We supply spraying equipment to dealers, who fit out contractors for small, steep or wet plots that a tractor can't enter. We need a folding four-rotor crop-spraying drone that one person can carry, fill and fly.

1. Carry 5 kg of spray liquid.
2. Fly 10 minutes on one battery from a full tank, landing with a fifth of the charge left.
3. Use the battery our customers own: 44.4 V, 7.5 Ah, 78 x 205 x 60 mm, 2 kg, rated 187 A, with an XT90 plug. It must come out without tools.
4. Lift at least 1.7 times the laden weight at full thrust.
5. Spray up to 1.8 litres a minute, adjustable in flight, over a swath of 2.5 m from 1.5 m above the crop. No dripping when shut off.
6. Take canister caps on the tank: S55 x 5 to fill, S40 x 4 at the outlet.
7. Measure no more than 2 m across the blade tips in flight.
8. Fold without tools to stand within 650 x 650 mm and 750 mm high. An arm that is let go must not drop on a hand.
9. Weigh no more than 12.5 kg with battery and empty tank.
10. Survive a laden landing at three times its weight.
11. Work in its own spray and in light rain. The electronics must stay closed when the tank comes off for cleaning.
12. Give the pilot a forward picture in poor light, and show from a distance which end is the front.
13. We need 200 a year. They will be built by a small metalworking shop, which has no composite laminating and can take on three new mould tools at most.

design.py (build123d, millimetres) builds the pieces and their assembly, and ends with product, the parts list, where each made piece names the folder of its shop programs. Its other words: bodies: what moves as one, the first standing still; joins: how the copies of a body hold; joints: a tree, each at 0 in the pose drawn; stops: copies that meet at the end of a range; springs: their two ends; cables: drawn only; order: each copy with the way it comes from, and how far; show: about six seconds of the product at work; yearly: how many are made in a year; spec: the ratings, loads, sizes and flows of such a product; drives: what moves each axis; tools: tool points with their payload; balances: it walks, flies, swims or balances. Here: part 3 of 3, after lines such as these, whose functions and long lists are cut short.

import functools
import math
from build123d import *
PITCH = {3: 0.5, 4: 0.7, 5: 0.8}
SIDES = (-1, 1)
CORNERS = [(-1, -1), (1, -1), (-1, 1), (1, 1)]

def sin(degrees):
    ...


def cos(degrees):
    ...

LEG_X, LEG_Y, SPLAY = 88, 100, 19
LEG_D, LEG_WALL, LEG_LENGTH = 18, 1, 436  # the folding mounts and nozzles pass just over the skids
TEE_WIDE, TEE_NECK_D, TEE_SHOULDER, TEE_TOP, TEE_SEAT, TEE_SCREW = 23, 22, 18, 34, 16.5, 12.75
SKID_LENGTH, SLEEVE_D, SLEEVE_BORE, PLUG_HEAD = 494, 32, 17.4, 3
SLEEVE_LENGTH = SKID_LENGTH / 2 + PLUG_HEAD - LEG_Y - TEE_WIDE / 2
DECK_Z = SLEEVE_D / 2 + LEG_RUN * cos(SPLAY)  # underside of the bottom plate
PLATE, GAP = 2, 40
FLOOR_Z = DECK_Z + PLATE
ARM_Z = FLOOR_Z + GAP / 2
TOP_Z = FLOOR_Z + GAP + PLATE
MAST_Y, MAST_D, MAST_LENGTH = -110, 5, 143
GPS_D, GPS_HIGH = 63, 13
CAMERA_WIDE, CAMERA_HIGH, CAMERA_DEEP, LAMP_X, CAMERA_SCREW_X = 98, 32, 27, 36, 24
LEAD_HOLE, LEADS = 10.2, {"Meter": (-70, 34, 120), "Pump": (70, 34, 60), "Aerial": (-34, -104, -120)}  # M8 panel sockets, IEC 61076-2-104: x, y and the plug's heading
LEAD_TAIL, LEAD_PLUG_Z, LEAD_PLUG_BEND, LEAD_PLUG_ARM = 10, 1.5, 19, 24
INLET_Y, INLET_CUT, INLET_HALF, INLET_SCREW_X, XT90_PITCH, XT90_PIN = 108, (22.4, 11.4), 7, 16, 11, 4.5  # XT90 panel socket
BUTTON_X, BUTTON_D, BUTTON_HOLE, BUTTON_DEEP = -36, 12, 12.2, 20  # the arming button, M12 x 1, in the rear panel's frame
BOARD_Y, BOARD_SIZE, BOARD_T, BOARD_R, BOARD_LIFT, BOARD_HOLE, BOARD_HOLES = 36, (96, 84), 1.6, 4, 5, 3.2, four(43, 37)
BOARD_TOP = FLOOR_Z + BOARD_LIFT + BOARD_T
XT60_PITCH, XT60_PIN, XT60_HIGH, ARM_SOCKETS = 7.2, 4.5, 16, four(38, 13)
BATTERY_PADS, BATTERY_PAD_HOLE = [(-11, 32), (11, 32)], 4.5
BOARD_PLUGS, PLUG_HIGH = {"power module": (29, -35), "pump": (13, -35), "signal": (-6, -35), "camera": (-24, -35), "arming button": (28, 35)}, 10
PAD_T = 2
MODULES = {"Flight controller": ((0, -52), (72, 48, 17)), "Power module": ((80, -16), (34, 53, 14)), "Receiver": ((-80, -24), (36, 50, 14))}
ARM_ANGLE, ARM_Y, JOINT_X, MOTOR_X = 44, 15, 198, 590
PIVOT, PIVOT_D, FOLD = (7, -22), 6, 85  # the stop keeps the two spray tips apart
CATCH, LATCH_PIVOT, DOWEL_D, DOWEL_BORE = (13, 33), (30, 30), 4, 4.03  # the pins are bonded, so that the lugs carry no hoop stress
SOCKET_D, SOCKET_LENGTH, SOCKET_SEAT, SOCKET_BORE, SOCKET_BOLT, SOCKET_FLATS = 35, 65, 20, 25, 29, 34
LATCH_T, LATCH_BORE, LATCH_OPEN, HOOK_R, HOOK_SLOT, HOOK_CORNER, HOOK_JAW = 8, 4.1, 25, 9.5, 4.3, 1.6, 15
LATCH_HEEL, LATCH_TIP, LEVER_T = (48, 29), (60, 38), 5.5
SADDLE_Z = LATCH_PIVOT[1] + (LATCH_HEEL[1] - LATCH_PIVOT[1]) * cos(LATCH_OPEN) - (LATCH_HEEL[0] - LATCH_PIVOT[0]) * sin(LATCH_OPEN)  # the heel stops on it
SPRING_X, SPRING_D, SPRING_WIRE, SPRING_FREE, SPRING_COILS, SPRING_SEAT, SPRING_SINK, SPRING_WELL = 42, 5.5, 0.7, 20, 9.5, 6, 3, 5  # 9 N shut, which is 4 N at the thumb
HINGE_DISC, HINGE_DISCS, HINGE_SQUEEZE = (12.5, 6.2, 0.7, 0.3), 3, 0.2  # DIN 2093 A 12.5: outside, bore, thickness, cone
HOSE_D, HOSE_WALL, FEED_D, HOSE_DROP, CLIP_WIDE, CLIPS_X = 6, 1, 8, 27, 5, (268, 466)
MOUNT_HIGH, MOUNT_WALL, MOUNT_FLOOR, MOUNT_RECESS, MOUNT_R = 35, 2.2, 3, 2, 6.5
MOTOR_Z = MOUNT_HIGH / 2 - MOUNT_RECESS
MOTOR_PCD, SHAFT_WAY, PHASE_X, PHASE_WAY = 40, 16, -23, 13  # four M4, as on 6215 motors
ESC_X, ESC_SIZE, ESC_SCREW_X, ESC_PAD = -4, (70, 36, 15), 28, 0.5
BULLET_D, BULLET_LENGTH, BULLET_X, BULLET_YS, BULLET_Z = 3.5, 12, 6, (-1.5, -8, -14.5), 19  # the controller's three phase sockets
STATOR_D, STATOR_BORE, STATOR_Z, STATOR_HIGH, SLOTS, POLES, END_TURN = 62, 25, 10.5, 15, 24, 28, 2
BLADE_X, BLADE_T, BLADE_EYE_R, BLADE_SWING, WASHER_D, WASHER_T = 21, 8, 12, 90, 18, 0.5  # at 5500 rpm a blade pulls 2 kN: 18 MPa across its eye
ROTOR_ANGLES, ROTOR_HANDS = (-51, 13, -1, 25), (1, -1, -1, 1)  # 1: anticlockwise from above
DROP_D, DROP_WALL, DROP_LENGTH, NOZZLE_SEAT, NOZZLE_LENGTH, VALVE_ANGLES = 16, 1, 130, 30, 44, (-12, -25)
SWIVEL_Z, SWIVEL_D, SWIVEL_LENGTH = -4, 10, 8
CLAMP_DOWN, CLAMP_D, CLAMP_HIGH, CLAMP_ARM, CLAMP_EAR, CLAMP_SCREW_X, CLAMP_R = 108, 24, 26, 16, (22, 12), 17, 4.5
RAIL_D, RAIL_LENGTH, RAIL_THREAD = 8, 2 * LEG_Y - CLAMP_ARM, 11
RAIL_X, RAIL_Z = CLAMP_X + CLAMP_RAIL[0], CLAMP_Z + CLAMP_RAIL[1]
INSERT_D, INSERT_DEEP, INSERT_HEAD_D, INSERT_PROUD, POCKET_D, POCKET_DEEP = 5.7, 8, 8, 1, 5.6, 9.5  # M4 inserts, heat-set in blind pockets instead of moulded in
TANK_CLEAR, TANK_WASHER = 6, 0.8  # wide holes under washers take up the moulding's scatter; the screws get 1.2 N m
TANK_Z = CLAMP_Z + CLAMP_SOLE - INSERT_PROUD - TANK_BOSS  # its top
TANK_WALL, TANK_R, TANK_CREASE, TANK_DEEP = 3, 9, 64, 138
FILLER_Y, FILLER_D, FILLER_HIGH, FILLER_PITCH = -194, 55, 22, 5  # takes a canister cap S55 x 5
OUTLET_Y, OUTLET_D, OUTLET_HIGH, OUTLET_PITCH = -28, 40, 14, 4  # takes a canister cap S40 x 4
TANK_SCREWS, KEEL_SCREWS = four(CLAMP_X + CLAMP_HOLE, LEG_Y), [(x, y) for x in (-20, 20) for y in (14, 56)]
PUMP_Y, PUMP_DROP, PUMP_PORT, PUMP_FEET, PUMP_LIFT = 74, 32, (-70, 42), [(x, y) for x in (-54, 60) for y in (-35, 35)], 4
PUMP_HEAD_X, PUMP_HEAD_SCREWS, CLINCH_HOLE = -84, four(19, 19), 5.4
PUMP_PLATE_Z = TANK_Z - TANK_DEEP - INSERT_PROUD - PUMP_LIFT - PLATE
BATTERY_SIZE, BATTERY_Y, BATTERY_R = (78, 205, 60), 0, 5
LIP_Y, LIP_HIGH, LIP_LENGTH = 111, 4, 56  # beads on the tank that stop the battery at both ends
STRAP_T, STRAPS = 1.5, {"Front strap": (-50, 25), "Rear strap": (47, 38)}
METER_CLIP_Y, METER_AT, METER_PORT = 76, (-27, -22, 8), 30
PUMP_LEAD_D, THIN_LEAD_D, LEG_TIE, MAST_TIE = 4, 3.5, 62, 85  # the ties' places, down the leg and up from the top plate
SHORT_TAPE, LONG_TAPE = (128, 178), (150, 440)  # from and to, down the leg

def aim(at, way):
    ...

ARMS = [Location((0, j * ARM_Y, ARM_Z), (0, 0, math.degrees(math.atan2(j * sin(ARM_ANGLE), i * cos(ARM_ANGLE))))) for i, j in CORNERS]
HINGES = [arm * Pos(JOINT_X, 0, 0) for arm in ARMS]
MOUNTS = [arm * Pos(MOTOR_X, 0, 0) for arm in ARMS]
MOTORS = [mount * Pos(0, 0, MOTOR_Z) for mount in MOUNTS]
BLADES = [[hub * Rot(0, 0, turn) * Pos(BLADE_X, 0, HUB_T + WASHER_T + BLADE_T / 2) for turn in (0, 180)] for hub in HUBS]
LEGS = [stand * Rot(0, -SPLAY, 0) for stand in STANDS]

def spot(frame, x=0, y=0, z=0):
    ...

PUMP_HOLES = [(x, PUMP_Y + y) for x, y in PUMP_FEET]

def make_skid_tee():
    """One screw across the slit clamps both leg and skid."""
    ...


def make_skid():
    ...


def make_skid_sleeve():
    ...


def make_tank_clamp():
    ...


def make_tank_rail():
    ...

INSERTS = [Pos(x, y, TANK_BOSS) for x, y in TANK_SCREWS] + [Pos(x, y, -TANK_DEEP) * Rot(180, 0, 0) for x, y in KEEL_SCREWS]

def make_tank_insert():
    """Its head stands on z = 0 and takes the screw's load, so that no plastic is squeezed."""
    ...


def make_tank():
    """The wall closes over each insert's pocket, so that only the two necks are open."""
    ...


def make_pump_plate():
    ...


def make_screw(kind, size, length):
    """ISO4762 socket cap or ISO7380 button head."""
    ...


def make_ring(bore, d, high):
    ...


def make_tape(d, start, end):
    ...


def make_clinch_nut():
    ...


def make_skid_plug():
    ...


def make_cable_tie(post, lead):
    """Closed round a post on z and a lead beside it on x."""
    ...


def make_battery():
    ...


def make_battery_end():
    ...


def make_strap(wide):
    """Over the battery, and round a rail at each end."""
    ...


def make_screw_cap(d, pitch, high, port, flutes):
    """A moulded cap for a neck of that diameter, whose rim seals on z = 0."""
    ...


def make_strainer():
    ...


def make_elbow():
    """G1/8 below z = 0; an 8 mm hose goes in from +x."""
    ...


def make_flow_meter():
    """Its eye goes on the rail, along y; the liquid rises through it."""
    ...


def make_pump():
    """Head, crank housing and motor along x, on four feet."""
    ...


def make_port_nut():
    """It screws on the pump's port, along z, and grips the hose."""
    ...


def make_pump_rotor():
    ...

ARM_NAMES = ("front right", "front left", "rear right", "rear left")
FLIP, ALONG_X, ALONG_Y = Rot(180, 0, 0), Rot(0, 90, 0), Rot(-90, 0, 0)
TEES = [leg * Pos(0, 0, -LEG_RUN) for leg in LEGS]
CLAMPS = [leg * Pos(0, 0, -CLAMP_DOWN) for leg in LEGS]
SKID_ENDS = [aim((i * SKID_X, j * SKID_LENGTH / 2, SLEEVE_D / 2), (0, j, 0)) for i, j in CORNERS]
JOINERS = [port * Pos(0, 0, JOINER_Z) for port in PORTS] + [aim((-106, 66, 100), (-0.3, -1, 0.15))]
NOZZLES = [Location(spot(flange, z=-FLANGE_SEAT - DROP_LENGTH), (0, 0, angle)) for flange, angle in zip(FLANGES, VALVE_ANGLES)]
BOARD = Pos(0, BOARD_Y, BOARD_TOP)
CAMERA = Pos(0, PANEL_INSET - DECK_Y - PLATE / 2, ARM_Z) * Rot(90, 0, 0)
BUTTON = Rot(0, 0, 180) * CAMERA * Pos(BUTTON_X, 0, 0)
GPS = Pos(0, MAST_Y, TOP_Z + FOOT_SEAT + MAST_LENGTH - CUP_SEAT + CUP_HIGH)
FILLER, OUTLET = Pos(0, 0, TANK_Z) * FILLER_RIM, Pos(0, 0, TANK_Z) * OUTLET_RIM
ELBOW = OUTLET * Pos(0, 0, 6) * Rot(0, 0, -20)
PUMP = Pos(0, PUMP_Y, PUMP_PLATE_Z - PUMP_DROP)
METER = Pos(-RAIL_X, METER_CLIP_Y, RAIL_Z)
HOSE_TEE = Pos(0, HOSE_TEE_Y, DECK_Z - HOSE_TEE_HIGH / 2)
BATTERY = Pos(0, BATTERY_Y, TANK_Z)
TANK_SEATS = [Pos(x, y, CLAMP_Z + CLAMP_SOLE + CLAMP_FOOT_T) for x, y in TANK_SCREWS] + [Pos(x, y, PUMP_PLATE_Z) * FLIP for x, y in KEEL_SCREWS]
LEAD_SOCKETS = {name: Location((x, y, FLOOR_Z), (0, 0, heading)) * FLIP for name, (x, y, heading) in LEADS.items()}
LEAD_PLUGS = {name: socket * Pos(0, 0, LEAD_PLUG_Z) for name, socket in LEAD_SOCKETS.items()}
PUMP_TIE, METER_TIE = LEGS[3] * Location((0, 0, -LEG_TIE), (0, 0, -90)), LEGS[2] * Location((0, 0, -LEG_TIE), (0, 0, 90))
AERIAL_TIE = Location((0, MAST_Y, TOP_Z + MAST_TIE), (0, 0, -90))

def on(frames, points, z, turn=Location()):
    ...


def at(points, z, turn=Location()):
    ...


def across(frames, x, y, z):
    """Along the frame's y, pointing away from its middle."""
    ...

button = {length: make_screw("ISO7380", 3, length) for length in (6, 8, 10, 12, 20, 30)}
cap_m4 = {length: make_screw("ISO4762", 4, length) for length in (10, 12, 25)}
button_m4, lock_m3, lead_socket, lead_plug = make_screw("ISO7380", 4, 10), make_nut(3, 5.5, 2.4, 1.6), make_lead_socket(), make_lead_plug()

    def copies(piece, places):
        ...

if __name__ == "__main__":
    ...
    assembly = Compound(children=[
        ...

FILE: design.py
        LEGS[0] * Pos(0, 0, -SHORT_TAPE[1]) * make_tape(LEG_D, *SHORT_TAPE),  # Short leg tape-1
        LEGS[3] * Pos(0, 0, -LONG_TAPE[1]) * make_tape(LEG_D, *LONG_TAPE),  # Long leg tape-1
        *copies(make_skid_tee(), TEES),  # Skid tee
        *copies(button[20], [tee * Pos(TEE_WIDE / 2, 0, TEE_SCREW) * ALONG_X for tee in TEES]),  # Tee screw, thread lock
        *copies(make_skid(), [end * FLIP for end in SKID_ENDS[:2]]),  # Skid
        *copies(make_skid_sleeve(), on(SKID_ENDS, [(0, 0)], PLUG_HEAD - SLEEVE_LENGTH)),  # Skid sleeve
        *copies(make_skid_plug(), SKID_ENDS),  # Skid plug
        *copies(make_tank_clamp(), CLAMPS),  # Tank clamp
        *copies(cap_m4[12], across(CLAMPS, CLAMP_SCREW_X, -CLAMP_EAR[1] / 2, 0)),  # Clamp screw, thread lock
        *copies(make_tank_rail(), [Pos(i * RAIL_X, -RAIL_LENGTH / 2, RAIL_Z) * ALONG_Y for i in SIDES]),  # Tank rail
        *copies(cap_m4[25], [aim((i * RAIL_X, j * (LEG_Y + CLAMP_ARM / 2), RAIL_Z), (0, j, 0)) for i, j in CORNERS]),  # Rail screw, thread lock
        Pos(0, 0, TANK_Z) * make_tank(),  # Tank-1
        *copies(make_tank_insert(), [Pos(0, 0, TANK_Z) * place for place in INSERTS]),  # Tank insert
        *copies(make_ring(4.3, 9, TANK_WASHER), TANK_SEATS),  # Tank washer
        *copies(make_screw("ISO7380", 4, 12), on(TANK_SEATS, [(0, 0)], TANK_WASHER)),  # Tank screw, thread lock
        FILLER * make_screw_cap(FILLER_D, FILLER_PITCH, 18, 1.5, 12),  # Filler cap-1
        OUTLET * make_screw_cap(OUTLET_D, OUTLET_PITCH, 11, 9.73, 8),  # Outlet cap-1
        OUTLET * FLIP * make_strainer(),  # Strainer-1
        ELBOW * make_elbow(),  # Outlet elbow-1
        Pos(0, 0, PUMP_PLATE_Z) * make_pump_plate(),  # Pump plate-1
        *copies(make_ring(4.3, 10, PUMP_LIFT), at(KEEL_SCREWS, PUMP_PLATE_Z + PLATE)),  # Pump spacer
        PUMP * make_pump(),  # Pump-1
        PUMP * make_pump_rotor(),  # Pump rotor-1
        *copies(button_m4, [PUMP * aim((PUMP_HEAD_X, y, z), (-1, 0, 0)) for y, z in PUMP_HEAD_SCREWS]),  # Pump head screw
        *copies(make_port_nut(), across([PUMP], PUMP_PORT[0], -PUMP_PORT[1], 0) + across([PUMP], *PUMP_PORT, 0)),  # Pump port nut
        *copies(cap_m4[10], at(PUMP_HOLES, PUMP_PLATE_Z - 4, FLIP)),  # Pump screw, thread lock
        *copies(make_clinch_nut(), at(PUMP_HOLES, PUMP_PLATE_Z + PLATE)),  # Pump nut
        PUMP_TIE * make_cable_tie(LEG_D, PUMP_LEAD_D),  # Pump lead tie-1
        METER_TIE * make_cable_tie(LEG_D, THIN_LEAD_D),  # Meter lead tie-1
        AERIAL_TIE * make_cable_tie(MAST_D, THIN_LEAD_D),  # Aerial lead tie-1
        METER * make_flow_meter(),  # Flow meter-1
        BATTERY * make_battery(),  # Battery-1
        BATTERY * Pos(0, -BATTERY_SIZE[1] / 2, BATTERY_SIZE[2] / 2) * make_battery_end(),  # Battery end-1
        Pos(0, STRAPS["Front strap"][0], TANK_Z) * make_strap(STRAPS["Front strap"][1]),  # Front strap-1
        Pos(0, STRAPS["Rear strap"][0], TANK_Z) * make_strap(STRAPS["Rear strap"][1]),  # Rear strap-1
    ])


# The product

FRAME = "aluminium 6061-T6"
ALUMINIUM, STRONG, BLACK = "aluminium 6061-T6", "aluminium 7075-T6", "black anodised"
NOZZLE = "nozzle body with friction swivel and anti-drip diaphragm valve, for 16 mm tube"
MOTOR = "frameless brushless outrunner motor 6215, 170 KV, 24 slots, 28 poles, N42SH magnets, 44.4 V 40 A"
CAMERA_UNIT = "FPV camera with two LED lamps, 12 V 6 W"
PUMP_UNIT = "diaphragm pump with brushless motor and potted driver, 44.4 V 45 W, servo pulse input, soft start, 2 A limit, 3.5 l/min, relief valve 4 bar"
PACK = "lithium polymer battery 12S, 44.4 V 7.5 Ah 25C, with protection board and thermistor"
SEAL = "self-adhesive closed-cell EPDM foam strip 5 x 3, cut to length"
PUMP_PINS, SENSOR_PINS = "3 pins, 60 V, 3 A", "4 pins, 30 V, 3 A"
JOINER = "push-in straight connector, 6 mm hose"
OUTLET_CAP = "canister cap S40 x 4 with gasket, strainer and G1/8 port"


def made(name, material, finish, **more):
    return {name: {"folder": name.lower().replace(" ", "_"), "material": material, "finish": finish, **more}}


def bought(name, what, material=None, finish=None, grams=None, **more):
    return {name: {"bought": what, **{key: value for key, value in (("material", material), ("finish", finish), ("grams", grams)) if value}, **more}}


def thread(male, d, pitch, start, end):
    return {"male": male, "d": d, "pitch": pitch, "from": list(start), "to": list(end)}


def taps(size, points, z0, z1):
    return [thread(False, size, PITCH[size], (x, y, z0), (x, y, z1)) for x, y in points]


def screws(what, *names):
    return {name: {"bought": what, "material": "stainless steel 304", "finish": "stainless steel"} for name in names}


PIECES = {
    **made("Top plate", STRONG, BLACK), **made("Bottom plate", STRONG, BLACK),
    **made("Pump plate", FRAME, BLACK),
    **made("Side panel", FRAME, BLACK), **made("Front panel", FRAME, BLACK), **made("Rear panel", FRAME, BLACK),
    **made("Arm tube", FRAME, BLACK), **made("Leg", FRAME, BLACK), **made("Skid", FRAME, BLACK), **made("Mast", FRAME, "#b59a78 anodised"),
    **made("Drop tube", ALUMINIUM, BLACK),
    **made("Mast foot", ALUMINIUM, BLACK), **made("Aerial seat", ALUMINIUM, BLACK),
    **made("Distribution board", "FR4", "black plastic"),
    **made("Arm root", STRONG, BLACK), **made("Arm socket", STRONG, BLACK), **made("Latch", STRONG, BLACK),
    **made("Hinge pin", "stainless steel 420", "stainless steel"), **made("Hinge bush", "phenolic laminate", "#4a3020 plastic"), **made("Latch spring", "stainless steel 304", "stainless steel"),
    **made("Front motor mount", ALUMINIUM, "#d0202e anodised", folder="motor_mount"), **made("Rear motor mount", ALUMINIUM, BLACK, folder="motor_mount"),
    **made("Mount cover", "aluminium 5052-H32", BLACK),
    **made("Motor base", ALUMINIUM, BLACK), **made("Bell", ALUMINIUM, BLACK), **made("Rotor can", "mild steel S235", "black paint"), **made("Motor shaft", "stainless steel 420", "stainless steel"),
    **made("Propeller hub", STRONG, BLACK), **made("Hub cap", "aluminium 5052-H32", BLACK),
    **made("CCW blade", "PA6-GF30", "#4d525a plastic"), **made("CW blade", "PA6-GF30", "#4d525a plastic"),
    **made("Drop flange", ALUMINIUM, BLACK), **made("Stub hose", "TPU", "#e4dcc4 plastic", tube=HOSE_D),
    **made("Leg socket", ALUMINIUM, BLACK), **made("Skid tee", ALUMINIUM, "#c4202a anodised"), **made("Skid sleeve", "foam", "black rubber"),
    **made("Tank clamp", ALUMINIUM, BLACK), **made("Tank rail", ALUMINIUM, BLACK),
    **made("Tank", "HDPE", "#f4f3ee plastic"),
    **screws("ISO7380 M3x6", "Inlet screw, thread lock"),
    **screws("ISO7380 M3x8", "Top screw, thread lock", "Bottom screw, thread lock", "Camera screw, thread lock", "Cover screw, thread lock", "Controller screw, thread lock", "Leg socket screw, thread lock"),
    **screws("ISO7380 M3x10", "Mast screw", "Twist screw, thread lock", "Flange screw"), **screws("ISO7380 M3x12", "Handle screw", "Board screw, thread lock"),
    **screws("ISO7380 M3x20", "Hose tee screw", "Tee screw, thread lock"), **screws("ISO7380 M3x30", "Leg bolt"), **screws("ISO4762 M3x40", "Arm bolt"),
    **screws("ISO7380 M4x10", "Motor screw, thread lock", "Blade screw, thread lock"), **screws("ISO4762 M3x12", "Neck screw, thread lock"), **screws("ISO4762 M3x22", "Hub screw, thread lock"),
    **screws("ISO4762 M4x10", "Pump screw, thread lock"), **screws("ISO4762 M4x12", "Clamp screw, thread lock"), **screws("ISO7380 M4x12", "Tank screw, thread lock"), **screws("ISO4762 M4x25", "Rail screw, thread lock"),
    **screws("ISO10511 M3", "Top nut", "Hose tee nut", "Arm nut", "Flange nut", "Leg nut"), **screws("ISO4032 M3", "Board nut"), **screws("CLINCH M4", "Pump nut"),
    **screws("ISO2338 4x18", "Catch pin", "Latch pin"), **screws("ISO7089 M4", "Tank washer"), **screws("ISO7089 M5", "Hinge washer"), **screws("ISO7040 M5", "Hinge nut"),
    **bought("Hinge disc spring", "disc spring DIN 2093 A, 12.5 x 6.2 x 0.7, 660 N, stainless", "stainless spring steel 301", "stainless steel", 0.51, flexible=True),
    **bought("Blade disc spring", "disc spring DIN 2093 B, 16 x 8.2 x 0.6, 410 N, stainless", "stainless spring steel 301", "stainless steel", 0.7, flexible=True),
    **bought("Bearing outer ring", "BEARING 698"), **bought("Bearing inner ring", "BEARING 698"),
    **bought("Shaft circlip", "shaft circlip DIN 471 8 x 0.8, groove 7.6 x 0.9, stainless", "stainless spring steel 301", "stainless steel", 0.24, flexible=True),
    **bought("Shaft shim", "shim ring DIN 988, 8 x 14 x 0.5, stainless", "stainless steel 304", "stainless steel", 0.41),
    **bought("Wave washer", "wave spring washer 8 x 14 x 0.15, for 8 mm shaft, 25 N, stainless", "stainless spring steel 301", "stainless steel", 0.12, flexible=True),
    **bought("Blade shim", "shim washer 8.2 x 18 x 0.5, stainless", "stainless steel 304", "stainless steel", 0.8),
    **bought("Blade washer", "ptfe washer 10.2 x 18 x 0.5", "PTFE", "white plastic", 0.19),
    **bought("Deck spacer", "aluminium round spacer M3 x 40, threaded, outside 6", "aluminium", BLACK, 2.4, threads=taps(3, [(0, 0)], 0, GAP)),
    **bought("Board spacer", "nylon spacer sleeve M3 x 5, outside 6", "PA6", "black plastic", 0.1),
    **bought("Pump spacer", "aluminium round spacer M4 x 4, plain, outside 10", "aluminium", "plain aluminium", 0.7),

    **bought("Side seal", SEAL, "foam", "black rubber", 0.4), **bought("End seal", SEAL, "foam", "black rubber", 0.4),
    **{name: {"bought": f"circular connector M8 A, {rating}, panel, rear mount, IP67, with leads", "material": "brass, nickel plated", "finish": "nickel", "grams": 5.7,
              "threads": [thread(True, 10, 0.75, (0, 0, 0), (0, 0, 8)), thread(False, 8, 1, (0, 0, 0), (0, 0, 8))]} for name, rating in (("Pump socket", PUMP_PINS), ("Sensor socket", SENSOR_PINS))},
    **{name: {"bought": f"circular cable plug M8 A, {rating}, angled, IP67", "material": "PA6", "finish": "black plastic", "grams": 5.9,
              "threads": [thread(True, 8, 1, (0, 0, 0), (0, 0, 6.5))]} for name, rating in (("Pump plug", PUMP_PINS), ("Sensor plug", SENSOR_PINS))},
    **bought("Socket nut", "panel nut M10 x 0.75", "brass, nickel plated", "nickel", 1, threads=[thread(False, 10, 0.75, (0, 0, 0), (0, 0, 2.5))]),
    **bought("Phase plug", "sleeved bullet plug 3.5 mm, 60 A", "brass, gold plated", "black plastic", 1),
    **bought("Lead bush", "snap-in cable bush for a 13 mm hole, grip 10", "PA6", "black plastic", 0.7, flexible=True),
    **bought("Skid plug", "ribbed tube end plug for tube dia. 18 x 1-2", "polyethylene", "black plastic", 1.3),
    **bought("Tank insert", "headed heat-set insert M4 x 8, knurled, for a 5.6 hole", "brass", "brass", 1.2, threads=taps(4, [(0, 0)], INSERT_PROUD, -INSERT_DEEP)),
    **{name: {"bought": "cable tie 2.5 x 160, nylon, 80 N, tail cut off", "material": "PA6", "finish": "black plastic", "grams": 0.3, "flexible": True} for name in ("Pump lead tie", "Meter lead tie", "Aerial lead tie")},
    **bought("Stator", MOTOR, "copper on silicon steel", "copper", 175), **bought("Magnet ring", MOTOR, "neodymium", "nickel", 35),
    **bought("Speed controller", "potted sensorless field-oriented speed controller, 12S, 60 A, set to a limit of 40 A and 5500 rpm", "aluminium", "dark grey anodised", 68, threads=taps(3, [(i * ESC_SCREW_X, 0) for i in SIDES], 0, 7)),
    **bought("Thermal pad", "thermal pad 70 x 36 x 0.5, punched", "silicone", "light blue rubber", 2),
    **bought("Flight controller", "flight controller for crop sprayers, three IMUs, two barometers, 5 V 3 W", "aluminium", "dark grey anodised", 87),
    **bought("Power module", "power module with voltage sensing, 12S in, 5 V 3 A out", "aluminium", "dark grey anodised", 41),
    **bought("Receiver", "2.4 GHz control and video receiver, 5 V 2 W", "ABS", "black plastic", 25),
    **bought("Damping pad", "double-sided foam pad 72 x 48 x 2", "foam", "grey rubber", 2), **bought("Module pad", "double-sided foam pad 30 x 44 x 2", "foam", "grey rubber", 1),
    **bought("Satellite aerial", "GNSS receiver with compass, 5 V 0.5 W", "ASA", "white plastic", 45),
    **bought("Radio aerial", "2.4 GHz whip aerial on an SMA bulkhead socket", "TPU", "black plastic", 12, threads=[thread(True, 6.35, 0.706, (0, 0, 0), (0, 0, -8))]),
    **bought("Aerial nut", "SMA panel nut 1/4-36", "brass", "gold", 0.4, threads=[thread(False, 6.35, 0.706, (0, 0, 0), (0, 0, 2))]),
    **bought("Arming button", "panel push-button M12 x 1, momentary, normally open, IP67, with leads", "stainless steel 304", "stainless steel", 9, threads=[thread(True, BUTTON_D, 1, (0, 0, 0), (0, 0, -12))]),
    **bought("Button nut", "panel nut M12 x 1", "stainless steel 304", "stainless steel", 0.9, threads=[thread(False, BUTTON_D, 1, (0, 0, 0), (0, 0, 2))]),
    **bought("Camera", CAMERA_UNIT, "aluminium", "black paint", 62, threads=taps(3, [(i * CAMERA_SCREW_X, 0) for i in SIDES], 0, 8)),
    **bought("Camera lens", CAMERA_UNIT, "glass", "#10141c plastic", 1), **bought("Lamp lens", CAMERA_UNIT, "PC", "#fff6cf plastic", 1),
    **bought("Handle", "webbing carrying handle 25 mm with end keepers", "PA6", "#17171a plastic", 16),
    **bought("Arm power socket", "XT60 board socket, 60 A", "PA6", "#e8b417 plastic", 4), **bought("Arm power plug", "XT60 right-angle plug, 60 A", "PA6", "#e8b417 plastic", 4),
    **bought("Battery socket", "XT90 panel socket, 90 A, 180 A peak", "PA6", "#e8b417 plastic", 12, threads=taps(3, [(i * INLET_SCREW_X, 0) for i in SIDES], 0, 5)),
    **bought("Battery plug", "XT90-S anti-spark plug, 90 A, 180 A peak", "PA6", "#e8b417 plastic", 9),
    **bought("Battery", PACK, "lithium polymer", "#8e8e8c plastic", 2000), **bought("Battery end", PACK, "ABS", "#2e2226 plastic", 10),
    **bought("Front strap", "hook-and-loop webbing strap 25 mm", "fabric", "#141416 plastic", 9), **bought("Rear strap", "hook-and-loop webbing strap 38 mm", "fabric", "#141416 plastic", 14),
    **bought("Arm tape", "reflective tape, wound", "PET", "#d5d7d9 plastic", 12, flexible=True),
    **bought("Short leg tape", "reflective tape, wound", "PET", "#d5d7d9 plastic", 2, flexible=True), **bought("Long leg tape", "reflective tape, wound", "PET", "#a4a6a8 plastic", 9, flexible=True),
    **bought("Hose clip", "cable tie with stand-off hose clip, 30 mm", "PA6", "black plastic", 1.2),
    **bought("Filler cap", "vented canister cap S55 x 5 with gasket", "PP", "#f4f4f6 plastic", 32),
    **bought("Outlet cap", OUTLET_CAP, "PP", "#f4f4f6 plastic", 15, threads=[thread(False, 9.73, 0.907, (0, 0, 0), (0, 0, 6))]),
    **bought("Strainer", OUTLET_CAP, "stainless steel 304", "stainless steel", 3),
    **bought("Outlet elbow", "push-in elbow G1/8, 8 mm tube, 10 bar", "PBT", "black plastic", 14, threads=[thread(True, 9.73, 0.907, (0, 0, 0), (0, 0, -6))]),
    **bought("Hose fitting", "push-in fitting M5, 6 mm tube, straight, 10 bar", "PBT", "black plastic", 5, threads=[thread(True, 5, PITCH[5], (0, 0, 0), (0, 0, -4))]),
    **bought("Hose joiner", JOINER, "PBT", "black plastic", 4), **bought("Joiner collar", JOINER, "acetal (POM)", "#2038c8 plastic", 0.3),
    **bought("Hose tee", "push-in tee, 6 mm hose, with mounting holes", "PBT", "black plastic", 9),
    **bought("Flow meter", "turbine flow meter with rail clip, 0.3 to 6 l/min, 5 V", "acetal (POM)", "black plastic", 32),
    **bought("Pump", PUMP_UNIT, "PA6-GF30", "black plastic", 430, threads=[*(thread(False, 4, PITCH[4], (PUMP_HEAD_X, y, z), (PUMP_HEAD_X + 12, y, z)) for y, z in PUMP_HEAD_SCREWS),
                                                                         *(thread(True, 15, 1.5, (PUMP_PORT[0], j * PUMP_PORT[1], 0), (PUMP_PORT[0], j * (PUMP_PORT[1] - 14), 0)) for j in SIDES)]),
    **bought("Pump rotor", PUMP_UNIT, "steel", "steel", 170),
    **bought("Pump head screw", PUMP_UNIT, "stainless steel 304", "stainless steel", 1.3, threads=[thread(True, 4, PITCH[4], (0, 0, 0), (0, 0, -10))]),
    **bought("Pump port nut", PUMP_UNIT, "acetal (POM)", "#f0f0ea plastic", 1.7, threads=[thread(False, 15, 1.5, (0, 0, 0), (0, 0, -12))]),
    **bought("Nozzle socket", NOZZLE, "PA6-GF30", "black plastic", 5), **bought("Nozzle body", NOZZLE, "PA6-GF30", "black plastic", 23, threads=[thread(True, 18, 1.5, (0, 0, -NOZZLE_LENGTH), (0, 0, 12 - NOZZLE_LENGTH))]),
    **bought("Nozzle cap", "nozzle cap M18 x 1.5 with seal and 110-025 extended-range flat spray tip, 1 l/min at 3 bar", "acetal (POM)", "#1fae6b plastic", 9, threads=[thread(False, 18, 1.5, (0, 0, 0), (0, 0, 8))]),
}


def of(name, k, each=1):
    """The copies of a piece that belong to corner k."""
    return [f"{name}-{k * each + n + 1}" for n in range(each)]


def one(name, k):
    return f"{name}-{k + 1}"


def every(name, count, first=0):
    return [one(name, k) for k in range(first, first + count)]


def xyz(point):
    return [round(v, 4) for v in point]


def way(frame, x=0, y=0, z=0):
    return xyz(spot(frame, x, y, z) - frame.position)


def mount_of(k):
    return one("Front motor mount", k) if k < 2 else one("Rear motor mount", k - 2)


def blades_of(k):
    return of("CCW blade" if ROTOR_HANDS[k] > 0 else "CW blade", ROTOR_HANDS[:k].count(ROTOR_HANDS[k]), 2)


def clips_of(k):
    return [one("Hose clip", k)] + [one("Hose clip", 4 + k)] * (k < 2)


def put(names, side=(0, 0, 1), travel=40, **more):
    return {"put": [names] if isinstance(names, str) else names, "from": list(side), "travel": travel, **more}


def first(name):
    return {"put": [name]}


def wound(name):
    return {"put": [name], "in_place": "wound"}


def group(name, *steps):
    return {"group": name, "steps": list(steps)}


def stowed(k):
    """Before an arm is folded: its latch is open, and its blades lie along it, where the arm's rubber band goes over their tips.
    The left nozzle takes half a turn, which leaves its flat fan as it was set and brings its valve clear of the skid."""
    name, heading = ARM_NAMES[k], ARMS[k].orientation.Z
    turn = round((heading + 90 - ROTOR_ANGLES[k] + 180) % 360 - 180)
    pose = {f"{name} latch": LATCH_OPEN, f"{name} rotor": turn * ROTOR_HANDS[k], f"{name} blade 1": BLADE_SWING, f"{name} blade 2": -BLADE_SWING}
    return pose | ({f"{name} nozzle": -180} if name == "front left" else {})


UPWARD = (0, 0, -1)  # a piece that comes from below
bodies, joints, joins, stops, springs, drives = {"frame": ["Bottom plate-1"]}, [], [], [], [], []
for k, name in enumerate(ARM_NAMES):
    hinge, arm, rotor, latch = HINGES[k], f"{name} arm", f"{name} rotor", f"{name} latch"
    bodies[arm] = [mount_of(k), *clips_of(k), *["Arm tape-1"] * (k == 0), *(copy for piece, each in (
        ("Arm socket", 1), ("Hinge bush", 2), ("Latch pin", 1), ("Latch spring", 1), ("Arm tube", 1), ("Arm bolt", 1), ("Arm nut", 1), ("Neck screw, thread lock", 4), ("Twist screw, thread lock", 2), ("Mount cover", 1),
        ("Cover screw, thread lock", 4), ("Thermal pad", 1), ("Speed controller", 1), ("Phase plug", 3), ("Controller screw, thread lock", 2), ("Motor base", 1), ("Motor screw, thread lock", 4), ("Lead bush", 1), ("Stator", 1), ("Bearing outer ring", 2)) for copy in of(piece, k, each))]
    bodies[latch] = of("Latch", k)
    bodies[rotor] = [copy for piece, each in (("Bell", 1), ("Motor shaft", 1), ("Rotor can", 1), ("Magnet ring", 1), ("Shaft shim", 1), ("Wave washer", 1), ("Shaft circlip", 1), ("Bearing inner ring", 2), ("Propeller hub", 1),
                                              ("Hub cap", 1), ("Hub screw, thread lock", 4), ("Blade screw, thread lock", 2), ("Blade washer", 4), ("Blade shim", 2), ("Blade disc spring", 2)) for copy in of(piece, k, each)]
    joints += [
        {"name": f"{name} fold", "type": "hinge", "on": "frame", "moves": arm, "at": xyz(spot(hinge, PIVOT[0], 0, PIVOT[1])), "axis": way(hinge, y=1), "range": [0, FOLD],
         "after": stowed(k), "holds_by": [one("Latch", k), one("Catch pin", k)]},
        {"name": latch, "type": "hinge", "on": arm, "moves": latch, "at": xyz(spot(hinge, LATCH_PIVOT[0], 0, LATCH_PIVOT[1])), "axis": way(hinge, y=1), "range": [0, LATCH_OPEN]},  # off its pin it drops 5 degrees more
        {"name": rotor, "type": "hinge", "on": arm, "moves": rotor, "at": xyz(spot(MOTORS[k], z=STATOR_Z)), "axis": [0, 0, ROTOR_HANDS[k]]},
    ]
    stops += [{"joint": f"{name} fold", "at": angle, "between": [one("Arm socket", k), one("Arm root", k)]} for angle in (0, FOLD)]
    stops += [{"joint": latch, "at": 0, "between": [one("Latch", k), one("Catch pin", k)]}, {"joint": latch, "at": LATCH_OPEN, "between": [one("Latch", k), one("Arm socket", k)]}]
    for n, copy in enumerate(blades_of(k)):
        blade_name = f"{name} blade {n + 1}"
        bodies[blade_name] = [copy]
        joints.append({"name": blade_name, "type": "hinge", "on": rotor, "moves": blade_name, "at": xyz(BLADES[k][n].position), "axis": [0, 0, 1], "range": [-BLADE_SWING, BLADE_SWING],
                       "holds_by": [of("Blade washer", k, 4)[2 * n + 1], copy]})
        stops += [{"joint": blade_name, "at": i * BLADE_SWING, "between": [copy, one("Propeller hub", k)]} for i in SIDES]
    springs.append({"copy": one("Latch spring", k), "from": [arm, xyz(spot(hinge, SPRING_X, 0, SADDLE_Z - SPRING_WELL))], "to": [latch, xyz(spot(hinge, SPRING_X, 0, LATCH_HEEL[1] + SPRING_SINK))]})
    drives.append({"joint": rotor, "by": [one("Stator", k), one("Magnet ring", k)], "rated": 1.2, "peak": 2.2, "speed": 33000})
    joins += [[one(a, k), one(b, k), how] for a, b, how in (
        ("Catch pin", "Arm root", "glue"), ("Latch pin", "Arm socket", "glue"), ("Arm tube", "Arm socket", "glue"), ("Stator", "Motor base", "glue"), ("Lead bush", "Motor base", "snap"), ("Motor shaft", "Bell", "press"),
        ("Rotor can", "Bell", "glue"), ("Magnet ring", "Rotor can", "glue"), ("Skid tee", "Leg", "clamp"), ("Tank clamp", "Leg", "clamp"))]
    joins.append([one("Arm power socket", k), one("Arm power plug", k), "press"])  # held by its sprung contacts
    joins += [[copy, one("Arm socket", k), "press"] for copy in of("Hinge bush", k, 2)] + [[copy, one("Motor base", k), "press"] for copy in of("Bearing outer ring", k, 2)]
    joins += [[copy, one("Speed controller", k), "press"] for copy in of("Phase plug", k, 3)]  # held by their sprung contacts
    joins += [[copy, one("Arm tube", k), "clamp"] for copy in (mount_of(k), *clips_of(k))]
    joins += [[one("Arm power socket", k), "Distribution board-1", "solder"], [one("Skid tee", k), one("Skid", k % 2), "clamp"],
              [one("Skid sleeve", k), one("Skid", k % 2), "press"], [one("Skid plug", k), one("Skid", k % 2), "press"]]
    if k < 2:
        bodies[arm] += [copy for piece, each in (("Drop flange", 1), ("Flange screw", 2), ("Flange nut", 2), ("Drop tube", 1), ("Nozzle socket", 1), ("Hose fitting", 1), ("Stub hose", 1),
                                                 ("Hose joiner", 1), ("Joiner collar", 2)) for copy in of(piece, k, each)]
        joins += [[one("Drop tube", k), one(piece, k), "glue"] for piece in ("Drop flange", "Nozzle socket")]
        joins += [[one("Stub hose", k), one(piece, k), "press"] for piece in ("Hose fitting", "Hose joiner")]  # gripped by their collets
        nozzle = f"{name} nozzle"
        bodies[nozzle] = [one("Nozzle body", k), one("Nozzle cap", k)]
        joints.append({"name": nozzle, "type": "hinge", "on": arm, "moves": nozzle, "at": xyz(spot(NOZZLES[k], z=SWIVEL_Z)), "axis": [0, 0, 1], "holds_by": [one("Nozzle socket", k), one("Nozzle body", k)]})
bodies["pump"] = ["Pump rotor-1"]
joints.append({"name": "pump", "type": "hinge", "on": "frame", "moves": "pump", "at": xyz(PUMP.position), "axis": [1, 0, 0]})
drives.append({"joint": "pump", "by": ["Pump-1", "Pump rotor-1"], "rated": 0.1, "peak": 0.15, "speed": 18000})
bodies["filler cap"] = ["Filler cap-1"]  # the outlet cap unscrews in the same way, for its strainer
joints.append({"name": "filler cap", "type": "screw", "on": "frame", "moves": "filler cap", "at": xyz(FILLER.position), "axis": [0, 0, 1], "pitch": FILLER_PITCH, "range": [0, 1260], "comes_out": True})
stops.append({"joint": "filler cap", "at": 0, "between": ["Filler cap-1", "Tank-1"]})
joins += [[copy, "Tank-1", "press"] for copy in every("Tank insert", len(INSERTS))] + [[copy, "Pump plate-1", "press"] for copy in every("Pump nut", 4)]
joins += [["Pump lead tie-1", "Leg-4", "tie"], ["Meter lead tie-1", "Leg-3", "tie"], ["Aerial lead tie-1", "Mast-1", "tie"]]
joins += [[f"{a}-1", f"{b}-1", how] for a, b, how in (
    ("Mast", "Mast foot", "glue"), ("Aerial seat", "Mast", "glue"), ("Satellite aerial", "Aerial seat", "glue"), ("Damping pad", "Bottom plate", "glue"), ("Flight controller", "Damping pad", "glue"),
    ("Module pad", "Bottom plate", "glue"), ("Power module", "Module pad", "glue"), ("Arm tape", "Arm tube", "glue"), ("Short leg tape", "Leg", "glue"),
    ("Battery", "Tank", "rests"), ("Battery end", "Battery", "glue"))]
joins.append(["Battery plug-1", "Battery socket-1", "press"])  # held by its sprung contacts
joins.append(["Flow meter-1", "Tank rail-1", "clamp"])
joins += [[copy, "Bottom plate-1", "glue"] for copy in ("Front panel-1", "Rear panel-1", *every("Side panel", 2))]
joins += [[copy, "Top plate-1", "glue"] for copy in (*every("Side seal", 2), *every("End seal", 2))]
joins += [["Module pad-2", "Bottom plate-1", "glue"], ["Receiver-1", "Module pad-2", "glue"], ["Long leg tape-1", "Leg-4", "glue"]]
joins += [[f"{strap}-1", other, "tie"] for strap in STRAPS for other in ("Tank rail-1", "Tank rail-2", "Battery-1")]  # drawn tight and shut by hook and loop


def arm_steps(k):
    """Motor, mount, hinge and tube of one arm, without its propeller."""
    name, out, left, right = ARM_NAMES[k], way(ARMS[k], x=1), way(ARMS[k], y=1), way(ARMS[k], y=-1)
    rings = [list(pair) for pair in zip(of("Bearing outer ring", k, 2), of("Bearing inner ring", k, 2))]
    flange = [put(one("Drop flange", k), UPWARD), put(of("Flange screw", k, 2), UPWARD), put(of("Flange nut", k, 2))] * (k < 2)
    return [
        # The bell is balanced with putty on its own shaft, to ISO 21940 G6.3 at 5500 rpm (1.5 g mm).
        group(f"{name} bell", first(one("Bell", k)), put(one("Motor shaft", k)), put(one("Rotor can", k), UPWARD), put(one("Magnet ring", k), UPWARD), put(one("Shaft shim", k), UPWARD)),
        group(f"{name} motor", first(one("Motor base", k)), put(rings[0], UPWARD), put(rings[1]), put(one("Stator", k)), put(one("Wave washer", k)), put(f"@{name} bell"), put(one("Shaft circlip", k), UPWARD, 15)),
        # The motor's leads are long enough to be plugged in, and swapped for the rotor's hand, while the cover lies beside the mount.
        group(f"{name} cover", first(one("Mount cover", k)), put(one("Thermal pad", k)), put(one("Speed controller", k)), put(of("Controller screw, thread lock", k, 2), UPWARD), *flange, put(of("Phase plug", k, 3), out, 15)),
        group(f"{name} mount", first(mount_of(k)), put(f"@{name} motor"), put(of("Motor screw, thread lock", k, 4), UPWARD), put(one("Lead bush", k), UPWARD), put(f"@{name} cover", UPWARD), put(of("Cover screw, thread lock", k, 4), UPWARD)),
        # The controller's own leads go down the tube with their plugs on: an XT60 passes under the cross bolt and through the root.
        group(f"{name} arm", first(one("Arm socket", k)), put(of("Hinge bush", k, 2)[0], right), put(of("Hinge bush", k, 2)[1], left), put(one("Latch spring", k)), put(one("Latch", k)),
              put(one("Latch pin", k), left), put(one("Arm tube", k), out, 60), put(one("Arm bolt", k), left, 50), put(one("Arm nut", k), right),
              *(put(clip, out, 270) for clip in clips_of(k)), *[wound("Arm tape-1")] * (k == 0),
              put(f"@{name} mount", out, 60), put(of("Twist screw, thread lock", k, 2)[0], right), put(of("Twist screw, thread lock", k, 2)[1], left), put(of("Neck screw, thread lock", k, 4))),
    ]


def arm_on(k):
    """The nut is only set once the propeller is on, so that the unlatched arm stays where it is let go."""
    name, out, left, right = ARM_NAMES[k], way(ARMS[k], x=1), way(ARMS[k], y=1), way(ARMS[k], y=-1)
    return [put(f"@{name} arm", out, 50), put(one("Hinge pin", k), left, 55), *(put(copy, right, 15) for copy in (*of("Hinge disc spring", k, HINGE_DISCS), one("Hinge washer", k), one("Hinge nut", k))),
            put(one("Catch pin", k), left, 30)]  # the catch pin is bonded in beforehand, and the latch is held open to pass it


def propeller_steps(k):
    """Its blades are a pair, matched within 0.05 g. It is then balanced on a mandrel to 3 g mm, by sanding the heavier tip, and is only replaced whole."""
    washers, name = of("Blade washer", k, 4), f"{ARM_NAMES[k]} propeller"
    return [group(name, first(one("Propeller hub", k)), put(washers[::2]), put(blades_of(k)), put(washers[1::2]), put(of("Blade shim", k, 2)), put(of("Blade disc spring", k, 2)),
                  put(one("Hub cap", k)), put(of("Blade screw, thread lock", k, 2))),
            put(f"@{name}"), put(of("Hub screw, thread lock", k, 4))]


def nozzle_steps(k):
    inward = way(ARMS[k], x=-1)
    return [put(one("Hose fitting", k), inward, 15), put(one("Stub hose", k), inward, 25), put([one("Hose joiner", k), *of("Joiner collar", k, 2)], inward, 25),
            put(one("Drop tube", k), UPWARD), put([one("Nozzle socket", k), one("Nozzle body", k)], UPWARD), put(one("Nozzle cap", k), UPWARD)]


def rail_steps(side):
    """One rail with its two clamps, screwed to the tank while nothing stands over the screws."""
    name, corners = ("right rail", "left rail")[side], ((side, -1), (side + 2, 1))
    return [
        group(name, first(one("Tank rail", side)), *[put("Flow meter-1", (0, 1, 0))] * (side == 0),
              *(step for k, j in corners for step in (put(one("Tank clamp", k), (0, j, 0)), put(one("Rail screw, thread lock", k), (0, j, 0))))),
        put(f"@{name}", travel=60), *(put([one(piece, k) for k, _ in corners]) for piece in ("Tank washer", "Tank screw, thread lock")),
    ]


def gear_steps(side):
    """One skid, whose two legs go up through the clamps and into their sockets."""
    name, corners, leg = ("right gear", "left gear")[side], ((side, -1), (side + 2, 1)), LEGS[side]
    pair = lambda piece: [one(piece, k) for k, _ in corners]
    return [
        group(name, first(one("Skid", side)),
              *(step for k, j in corners for step in (put(one("Skid tee", k), (0, j, 0), 170), put(one("Skid sleeve", k), (0, j, 0), 150), put(one("Skid plug", k), (0, j, 0)),
                                                      put(one("Leg", k), way(leg, z=1)), put(one("Tee screw, thread lock", k), way(leg, x=1))))),
        put(f"@{name}", way(leg, z=-1), 130), put(pair("Clamp screw, thread lock"), way(leg, y=-1)), wound(("Short leg tape-1", "Long leg tape-1")[side]),
        put(pair("Leg socket"), way(leg, z=1)), put(pair("Leg bolt"), way(leg, y=1)), put(pair("Leg nut"), way(leg, y=-1), 15),
    ]


order = [
    first("Tank-1"), put(every("Tank insert", 4), travel=15), put(every("Tank insert", 4, 4), UPWARD, 15), put("Filler cap-1", travel=20, lead=FILLER_PITCH, at=xyz(FILLER.position)),
    put(["Outlet cap-1", "Strainer-1"], UPWARD, 16, lead=OUTLET_PITCH, at=xyz(OUTLET.position)), put("Outlet elbow-1", UPWARD),
    group("pump plate", first("Pump plate-1"), put(every("Pump nut", 4))),
    put(every("Pump spacer", 4), UPWARD), put("@pump plate", UPWARD), put(every("Tank washer", 4, 4), UPWARD), put(every("Tank screw, thread lock", 4, 4), UPWARD),
    put(["Pump-1", "Pump rotor-1", *every("Pump head screw", 4), *every("Pump port nut", 2)], UPWARD), put(every("Pump screw, thread lock", 4), UPWARD),
    *rail_steps(0), *rail_steps(1), *gear_steps(0), *gear_steps(1),
    group("board", first("Distribution board-1"), put(every("Arm power socket", 4))),
    group("deck", first("Bottom plate-1"), put(["Pump socket-1", *every("Sensor socket", 2)]), put(every("Socket nut", 3), UPWARD),
          put("Hose tee-1", UPWARD), put(every("Hose tee screw", 2), UPWARD), put(every("Hose tee nut", 2)),
          put(every("Arm root", 4)), put(every("Deck spacer", 8)), put(every("Bottom screw, thread lock", 32), UPWARD),
          put(every("Board spacer", 4)), put("@board"), put("Battery socket-1"), put(every("Inlet screw, thread lock", 2), UPWARD), put(every("Board screw, thread lock", 4)), put(every("Board nut", 4), UPWARD),
          put(["Damping pad-1", *every("Module pad", 2)]), put([f"{name}-1" for name in MODULES])),
    put("@deck"), put(every("Leg socket screw, thread lock", 16)),
    *(step for k in range(4) for step in (*arm_steps(k), *arm_on(k))), put(every("Arm power plug", 4)),
    group("front panel", first("Front panel-1"), put(["Camera-1", "Camera lens-1", *every("Lamp lens", 2)], (0, -1, 0)), put(every("Camera screw, thread lock", 2), (0, 1, 0))),
    group("rear panel", first("Rear panel-1"), put("Arming button-1", (0, 1, 0)), put("Button nut-1", (0, -1, 0))),
    *(group(f"side panel {k + 1}", first(one("Side panel", k)), put(one("Radio aerial", k), (i, 0, 0)), put(one("Aerial nut", k), (-i, 0, 0))) for k, i in enumerate(SIDES)),
    put("@front panel", travel=60), put("@rear panel", travel=60), put("@side panel 1", travel=140), put("@side panel 2", travel=140),
    group("top", first("Top plate-1"), put("Handle-1"), put(every("Handle screw", 4)), put("Mast foot-1"), put(every("Mast screw", 4)), put(every("Top nut", 8), UPWARD),
          put([*every("Side seal", 2), *every("End seal", 2)], UPWARD)),
    put("@top"), put(every("Top screw, thread lock", 32)), put("Mast-1"), put("Aerial seat-1"), put("Satellite aerial-1"),
    *({"put": [copy], "path": [[0, 0, -12], [i * 80, 0, 0]]} for copy, i in (("Pump plug-1", 1), ("Sensor plug-1", -1))), put("Sensor plug-2", UPWARD, 15),
    *(wound(f"{lead} lead tie-1") for lead in LEADS), *nozzle_steps(0), *nozzle_steps(1),
    put(["Hose joiner-3", *of("Joiner collar", 2, 2)], UPWARD),
    {"put": ["Battery-1", "Battery end-1"], "path": [[0, 0, LIP_HIGH + 2], [0, 260, 0]]}, *(wound(f"{strap}-1") for strap in STRAPS),
    *(step for k in range(4) for step in propeller_steps(k)), put("Battery plug-1", UPWARD, 15),
]


def cable(d, finish, corners, bend=0):
    """Straight runs between corners of (body, point), joined by bends of that radius, or else of 3.2 diameters."""
    points = [Vector(point) for _, point in corners]
    runs = [b - a for a, b in zip(points, points[1:])]
    through = [[corners[0][0], xyz(points[0]), xyz(runs[0].normalized())]]
    for n, (before, after) in enumerate(zip(runs, runs[1:]), 1):
        room = min(before.length * (0.98 if n == 1 else 0.49), after.length * (0.98 if n == len(runs) - 1 else 0.49))
        back = min((bend or 3.2 * d) * math.tan(math.radians(before.get_angle(after) / 2)), room)
        for run, side in ((before, -1), (after, 1))[:1 + (back > 0.5)]:
            through.append([corners[n][0], xyz(points[n] + run.normalized() * side * back), xyz(run.normalized())])
    return {"d": d, "finish": finish, "through": [*through, [corners[-1][0], xyz(points[-1]), xyz(runs[-1].normalized())]]}


def fixed(*points, frame=Location(), body="frame"):
    return [(body, spot(frame, *point)) for point in points]


def down_arm(k, y, z):
    """Through root, socket and tube, under the cross bolt, to the speed controller. Its bights give the 27 mm that the fold draws out."""
    bights = [(55 + 30 * n, y, z + 5.5 - 9 * (-1) ** n) for n in range(9)]
    return (fixed((-84, y, z), (-52, y, z), (-32, y, z + 15), (-12, y, z), frame=HINGES[k])
            + fixed((SOCKET_BOLT + 6, y, z), *bights, (325, y, z), (MOTOR_X - JOINT_X + ESC_X - ESC_SIZE[0] / 2, y, z), frame=HINGES[k], body=f"{ARM_NAMES[k]} arm"))


def tied(tie, post, lead, side):
    """A lead's run through its tie, upward (1) or downward (-1)."""
    return fixed(*(((post + lead) / 2, 0, side * z) for z in (-12, 12)), frame=tie)


def to_plug(lead):
    """A lead's last run, into its plug under the deck."""
    return fixed((LEAD_PLUG_ARM + 18, 0, LEAD_PLUG_BEND), (LEAD_PLUG_ARM, 0, LEAD_PLUG_BEND), frame=LEAD_PLUGS[lead])


def from_socket(lead, rise):
    return fixed((0, 0, -LEAD_TAIL), (0, 0, -rise), frame=LEAD_SOCKETS[lead])


def from_board(plug, rise):
    x, y = BOARD_PLUGS[plug]
    return fixed((x, y, PLUG_HIGH), (x, y, rise), frame=BOARD)


# Supply rails, drivers and cables
#   44.4 V from the battery, 41 A in laden hover at the budgeted mass, 45 A at 16.2 kg, and 130 A at most (the pack gives 187): 8 AWG leads, the anti-spark XT90 plug (the only isolator), the varnished distribution board
#     The pack's protection board guards this rail; as in all such craft, no fuse can stop a rotor in flight.
#     each rotor: an XT60 socket, two 14 AWG wires, a 60 A speed controller and three phase leads with bullet plugs; its signal lead comes from the flight controller
#       The controller holds the motor to 40 A, which is 2.2 N m: the propeller then turns at 5050 rpm, lifts 75 N, and takes 32 A from this rail.
#     pump, 1 A and 2 A at its driver's limit: a 3 A fuse and a three-core lead through an M8 plug; the flight controller sets its speed by a servo pulse, which the board passes on
#     power module: a 1 A fuse and a two-core lead from the board, 0.5 A
#   12 V from the board's step-down converter, behind a 1 A fuse, for the camera and its lamps alone, 0.5 A; their video goes to the receiver
#   5 V, 3 A, from the power module to the flight controller, which feeds and reads the receiver, and through M8 plugs the satellite aerial (CAN) and the flow meter
#   The rotors have no brakes or encoders, and there is no stop button: the radio disarms them.
#   The flight controller reads the arming button through the board, and frees the motor signals 15 s after it is pressed.
RED, DARK, HOSE, BAND = "red rubber", "black rubber", "#e4dcc4 plastic", "#d9b23a rubber"
(_, FC_Y), (FC_LONG, FC_WIDE, FC_HIGH) = MODULES["Flight controller"]
FC_END, FC_SIDE, FC_Z, MODULE_Z, LOFT_Z = FC_LONG / 2 - 2, FC_WIDE / 2 - 2, FLOOR_Z + PAD_T + FC_HIGH / 2, FLOOR_Z + PAD_T + 7, TOP_Z - 8
PUMP_Z, (METER_X, METER_Y, METER_Z) = PUMP.position.Z, spot(METER, *METER_AT)
cables = []
for i, colour in zip(SIDES, (DARK, RED)):
    pad_x, pad_y = BATTERY_PADS[i > 0]
    cables += [cable(6.5, colour, fixed((i * XT90_PITCH / 2, BATTERY_SIZE[1] / 2, TANK_Z + 20), (i * XT90_PITCH / 2, 153, TANK_Z + 20), (i * XT90_PITCH / 2, 153, TANK_Z + 70), (i * XT90_PITCH / 2, INLET_Y, TANK_Z + 70), (i * XT90_PITCH / 2, INLET_Y, DECK_Z - 23))),
               cable(6, colour, fixed((i * XT90_PITCH / 2, INLET_Y, DECK_Z + 9), (i * XT90_PITCH / 2, INLET_Y, LOFT_Z - 4), (pad_x, BOARD_Y + pad_y, LOFT_Z - 4), (pad_x, BOARD_Y + pad_y, BOARD_TOP)))]
for k, (i, j) in enumerate(CORNERS):
    arm, (x, y), z = f"{ARM_NAMES[k]} arm", ARM_SOCKETS[k], XT60_HIGH + 4.5
    for side, colour in zip(SIDES, (DARK, RED)):
        start, turn = y + side * XT60_PITCH / 2, i * (59 - 3 * side * j)
        cables.append(cable(3.5, colour, fixed((x + i * 4.1, start, z), (turn, start, z), *[(turn, -95, z)] * (j < 0), frame=BOARD) + down_arm(k, 4 * side * i, -5.5)))
    cables.append(cable(2.5, "white rubber", fixed((i * FC_END, FC_Y + j * 13, FC_Z), (i * 55, FC_Y + j * 13, FC_Z), *[(i * 55, 62, FC_Z)] * (j > 0)) + down_arm(k, 0, -7.5)))
    for n, start in enumerate(BULLET_YS):  # each phase lead lies in a loop over the controller, with 90 mm to spare
        x, y, z, turn, side = PHASE_X + 3 * cos(120 * n - 30), 3 * sin(120 * n - 30), ESC_PAD + BULLET_Z - MOUNT_HIGH / 2, 25 + 3.5 * n, 19 + 3.5 * n
        cables.append(cable(3, DARK, fixed((ESC_X + BULLET_X + BULLET_LENGTH, start, z), (turn, start, z), (turn, side, z), (x, side, z), (x, y, z), (x, y, MOTOR_Z + STATOR_Z - END_TURN), frame=MOUNTS[k], body=arm)))
    band = [(CLIPS_X[0] - JOINT_X + 3.5, 0, -32), (64, -14, -28), (40, -21, 0), (0, -12, 32.5), (0, 12, 32.5), (40, 21, 0), (64, 14, -28)]
    cables.append(cable(2, BAND, [("frame" if x <= 0 else arm, spot(HINGES[k], x, y, z)) for x, y, z in [*band, band[0]]]))  # a rubber band from the hose clip round the catch lugs; it is slipped off to fold the arm, and drawn staying on
    if k < 2:
        cables.append(cable(HOSE_D, HOSE, fixed((i * 6, 0, 0), (i * 60, 0, 0), (i * 110, -42, -9), frame=HOSE_TEE) + fixed((CLIPS_X[0] - 22, 0, -HOSE_DROP - 8), (CLIPS_X[0] - 8, 0, -HOSE_DROP), (CLIPS_X[1] + 12, 0, -HOSE_DROP), frame=ARMS[k], body=arm)
                            + fixed((0, 0, 30), (0, 0, 6), frame=JOINERS[k], body=arm), 40))
cables += [
    cable(2.5, RED, from_board("power module", 24) + fixed((88, 26, BOARD_TOP + 24), (88, 26, MODULE_Z), (88, 8.5, MODULE_Z))),
    cable(2.5, DARK, fixed((80, -40.5, MODULE_Z), (80, FC_Y, MODULE_Z), (FC_END, FC_Y, MODULE_Z))),
    cable(2.5, DARK, fixed((-74, -47, MODULE_Z), (-74, -57, MODULE_Z), (-FC_END, -57, MODULE_Z))),
    cable(1.8, DARK, fixed((-90, -1, MODULE_Z), (-90, 18, MODULE_Z), (-90, 18, LOFT_Z - 8), (-96, 0, ARM_Z), (-110, 0, ARM_Z))),
    cable(1.8, DARK, fixed((-82, -1, MODULE_Z), (-82, 12, MODULE_Z), (-82, 12, LOFT_Z + 3), (78, -12, LOFT_Z + 3), (98, 0, ARM_Z), (110, 0, ARM_Z))),
    cable(2.5, "white rubber", from_board("signal", 21) + fixed((-6, -17, BOARD_TOP + 21), (-6, -17, FC_Z), (-6, FC_Y + FC_SIDE, FC_Z))),
    cable(2.5, DARK, from_board("camera", 21) + fixed((-24, -70, BOARD_TOP + 21), (2, -100, ARM_Z), (2, CAMERA.position.Y, ARM_Z))),
    cable(2, DARK, from_board("arming button", 21) + fixed((0, 0, -BUTTON_DEEP - 12), (0, 0, -BUTTON_DEEP), frame=BUTTON)),
    cable(2, DARK, fixed((-2, CAMERA.position.Y, ARM_Z), (-2, -106, ARM_Z), (-42, -80, FLOOR_Z + 4), (-86, -68, MODULE_Z), (-86, -47, MODULE_Z))),
    cable(THIN_LEAD_D, DARK, fixed((0, 0.5 - GPS_D / 2, 5), (0, -50, 5), (0, -50, -20), frame=GPS) + tied(AERIAL_TIE, MAST_D, THIN_LEAD_D, -1)
          + fixed((-18, -126, TOP_Z + 45), (*tuple(to_plug("Aerial")[0][1])[:2], TOP_Z + 8)) + to_plug("Aerial"), 12),
    cable(2.5, DARK, from_socket("Aerial", 21) + fixed((20, LEADS["Aerial"][1], FC_Z), (20, FC_Y - FC_SIDE, FC_Z))),
    cable(PUMP_LEAD_D, DARK, fixed((92, PUMP_Y + 16, PUMP_Z), (131, PUMP_Y + 16, PUMP_Z), (131, 72, TANK_Z - 90), (131, 72, TANK_Z + 20)) + tied(PUMP_TIE, LEG_D, PUMP_LEAD_D, 1) + to_plug("Pump")),
    cable(3, DARK, from_board("pump", 28) + from_socket("Pump", BOARD_TOP + 28 - FLOOR_Z)[::-1]),
    cable(THIN_LEAD_D, DARK, fixed((METER_X - 5, METER_Y + 18, METER_Z), (METER_X - 5, METER_Y + 30, METER_Z)) + tied(METER_TIE, LEG_D, THIN_LEAD_D, 1) + to_plug("Meter"), 12),
    cable(2.5, DARK, from_socket("Meter", 23) + fixed((-44, -14, FLOOR_Z + 23), (-28, -14, FC_Z), (-28, FC_Y + FC_SIDE, FC_Z))),
    cable(FEED_D, HOSE, fixed((6, 0, 15), (PUMP_PORT[0] / -cos(20), 0, 15), frame=ELBOW) + fixed((PUMP_PORT[0], 17 - PUMP_PORT[1], 0), frame=PUMP), 40),
    cable(HOSE_D, HOSE, fixed((PUMP_PORT[0], PUMP_PORT[1] - 17, 0), (PUMP_PORT[0], 105, 0), frame=PUMP) + fixed((0, 0, -118), (0, 0, 0), (0, 0, 140), frame=JOINERS[2])
          + fixed((-137, -62, TANK_Z - 115), (METER_X, METER_Y, METER_Z - 75), (METER_X, METER_Y, METER_Z - METER_PORT + 12)), 45),
    cable(HOSE_D, HOSE, fixed((METER_X, METER_Y, METER_Z + METER_PORT - 12), (METER_X, METER_Y, DECK_Z - 36), (0, -40, DECK_Z - 22)) + fixed((0, 50, 0), (0, 11, 0), frame=HOSE_TEE), 30),
]

READY = {joint: value for k in range(4) for joint, value in stowed(k).items()}
FOLDED = {f"{name} fold": FOLD for name in ARM_NAMES}
show = [
    {"move": READY, "seconds": 0.8}, {"move": FOLDED, "seconds": 1.1}, {"move": dict.fromkeys(FOLDED, 0), "seconds": 1.1}, {"move": dict.fromkeys(READY, 0), "seconds": 0.8},
    {"light": True, "move": {"pump": 1440, **{f"{name} rotor": 1800 for name in ARM_NAMES}}, "seconds": 3, "steady": True},
]
product = {
    "name": "Folding four-rotor crop spraying drone, 5 litres",
    "yearly": 200,
    "pieces": PIECES,
    "bodies": bodies,
    "joins": joins,
    "joints": joints,
    "stops": stops,
    "springs": springs,
    "drives": drives,
    "tools": [{"on": "Tank-1", "at": [0, 0, round(TANK_Z - TANK_CREASE)], "payload_kg": 5}],
    "balances": True,
    "cables": cables,
    "order": order,
    "show": show,
    "spec": {
        "grams": 10200,
        "volts": 44.4, "watts": 1800, "run_hours": 0.17, "use": "outdoor",  # with a full tank at the budgeted mass; the mean while it empties is 1550 W. At 11.2 kg dry it is at least 1705 W, and a flight that leaves a fifth of the charge lasts 9.4 minutes at most
        "loads": [{"on": "Propeller hub-1", "newtons": 75, "way": [0, 0, 1]}],  # full thrust; the four arms are alike
        "flows": [{"of": "water", "bar": 0.1, "in": [0, FILLER_Y, round(TANK_Z)], "out": xyz(spot(ELBOW, 20, 0, 15)), "bore": 4},
                  *({"of": "water", "bar": 3, "in": xyz(spot(JOINERS[k], z=12)), "out": xyz(spot(NOZZLES[k], z=-NOZZLE_LENGTH - 14.5)), "bore": 1.2} for k in range(2))],
    },
}
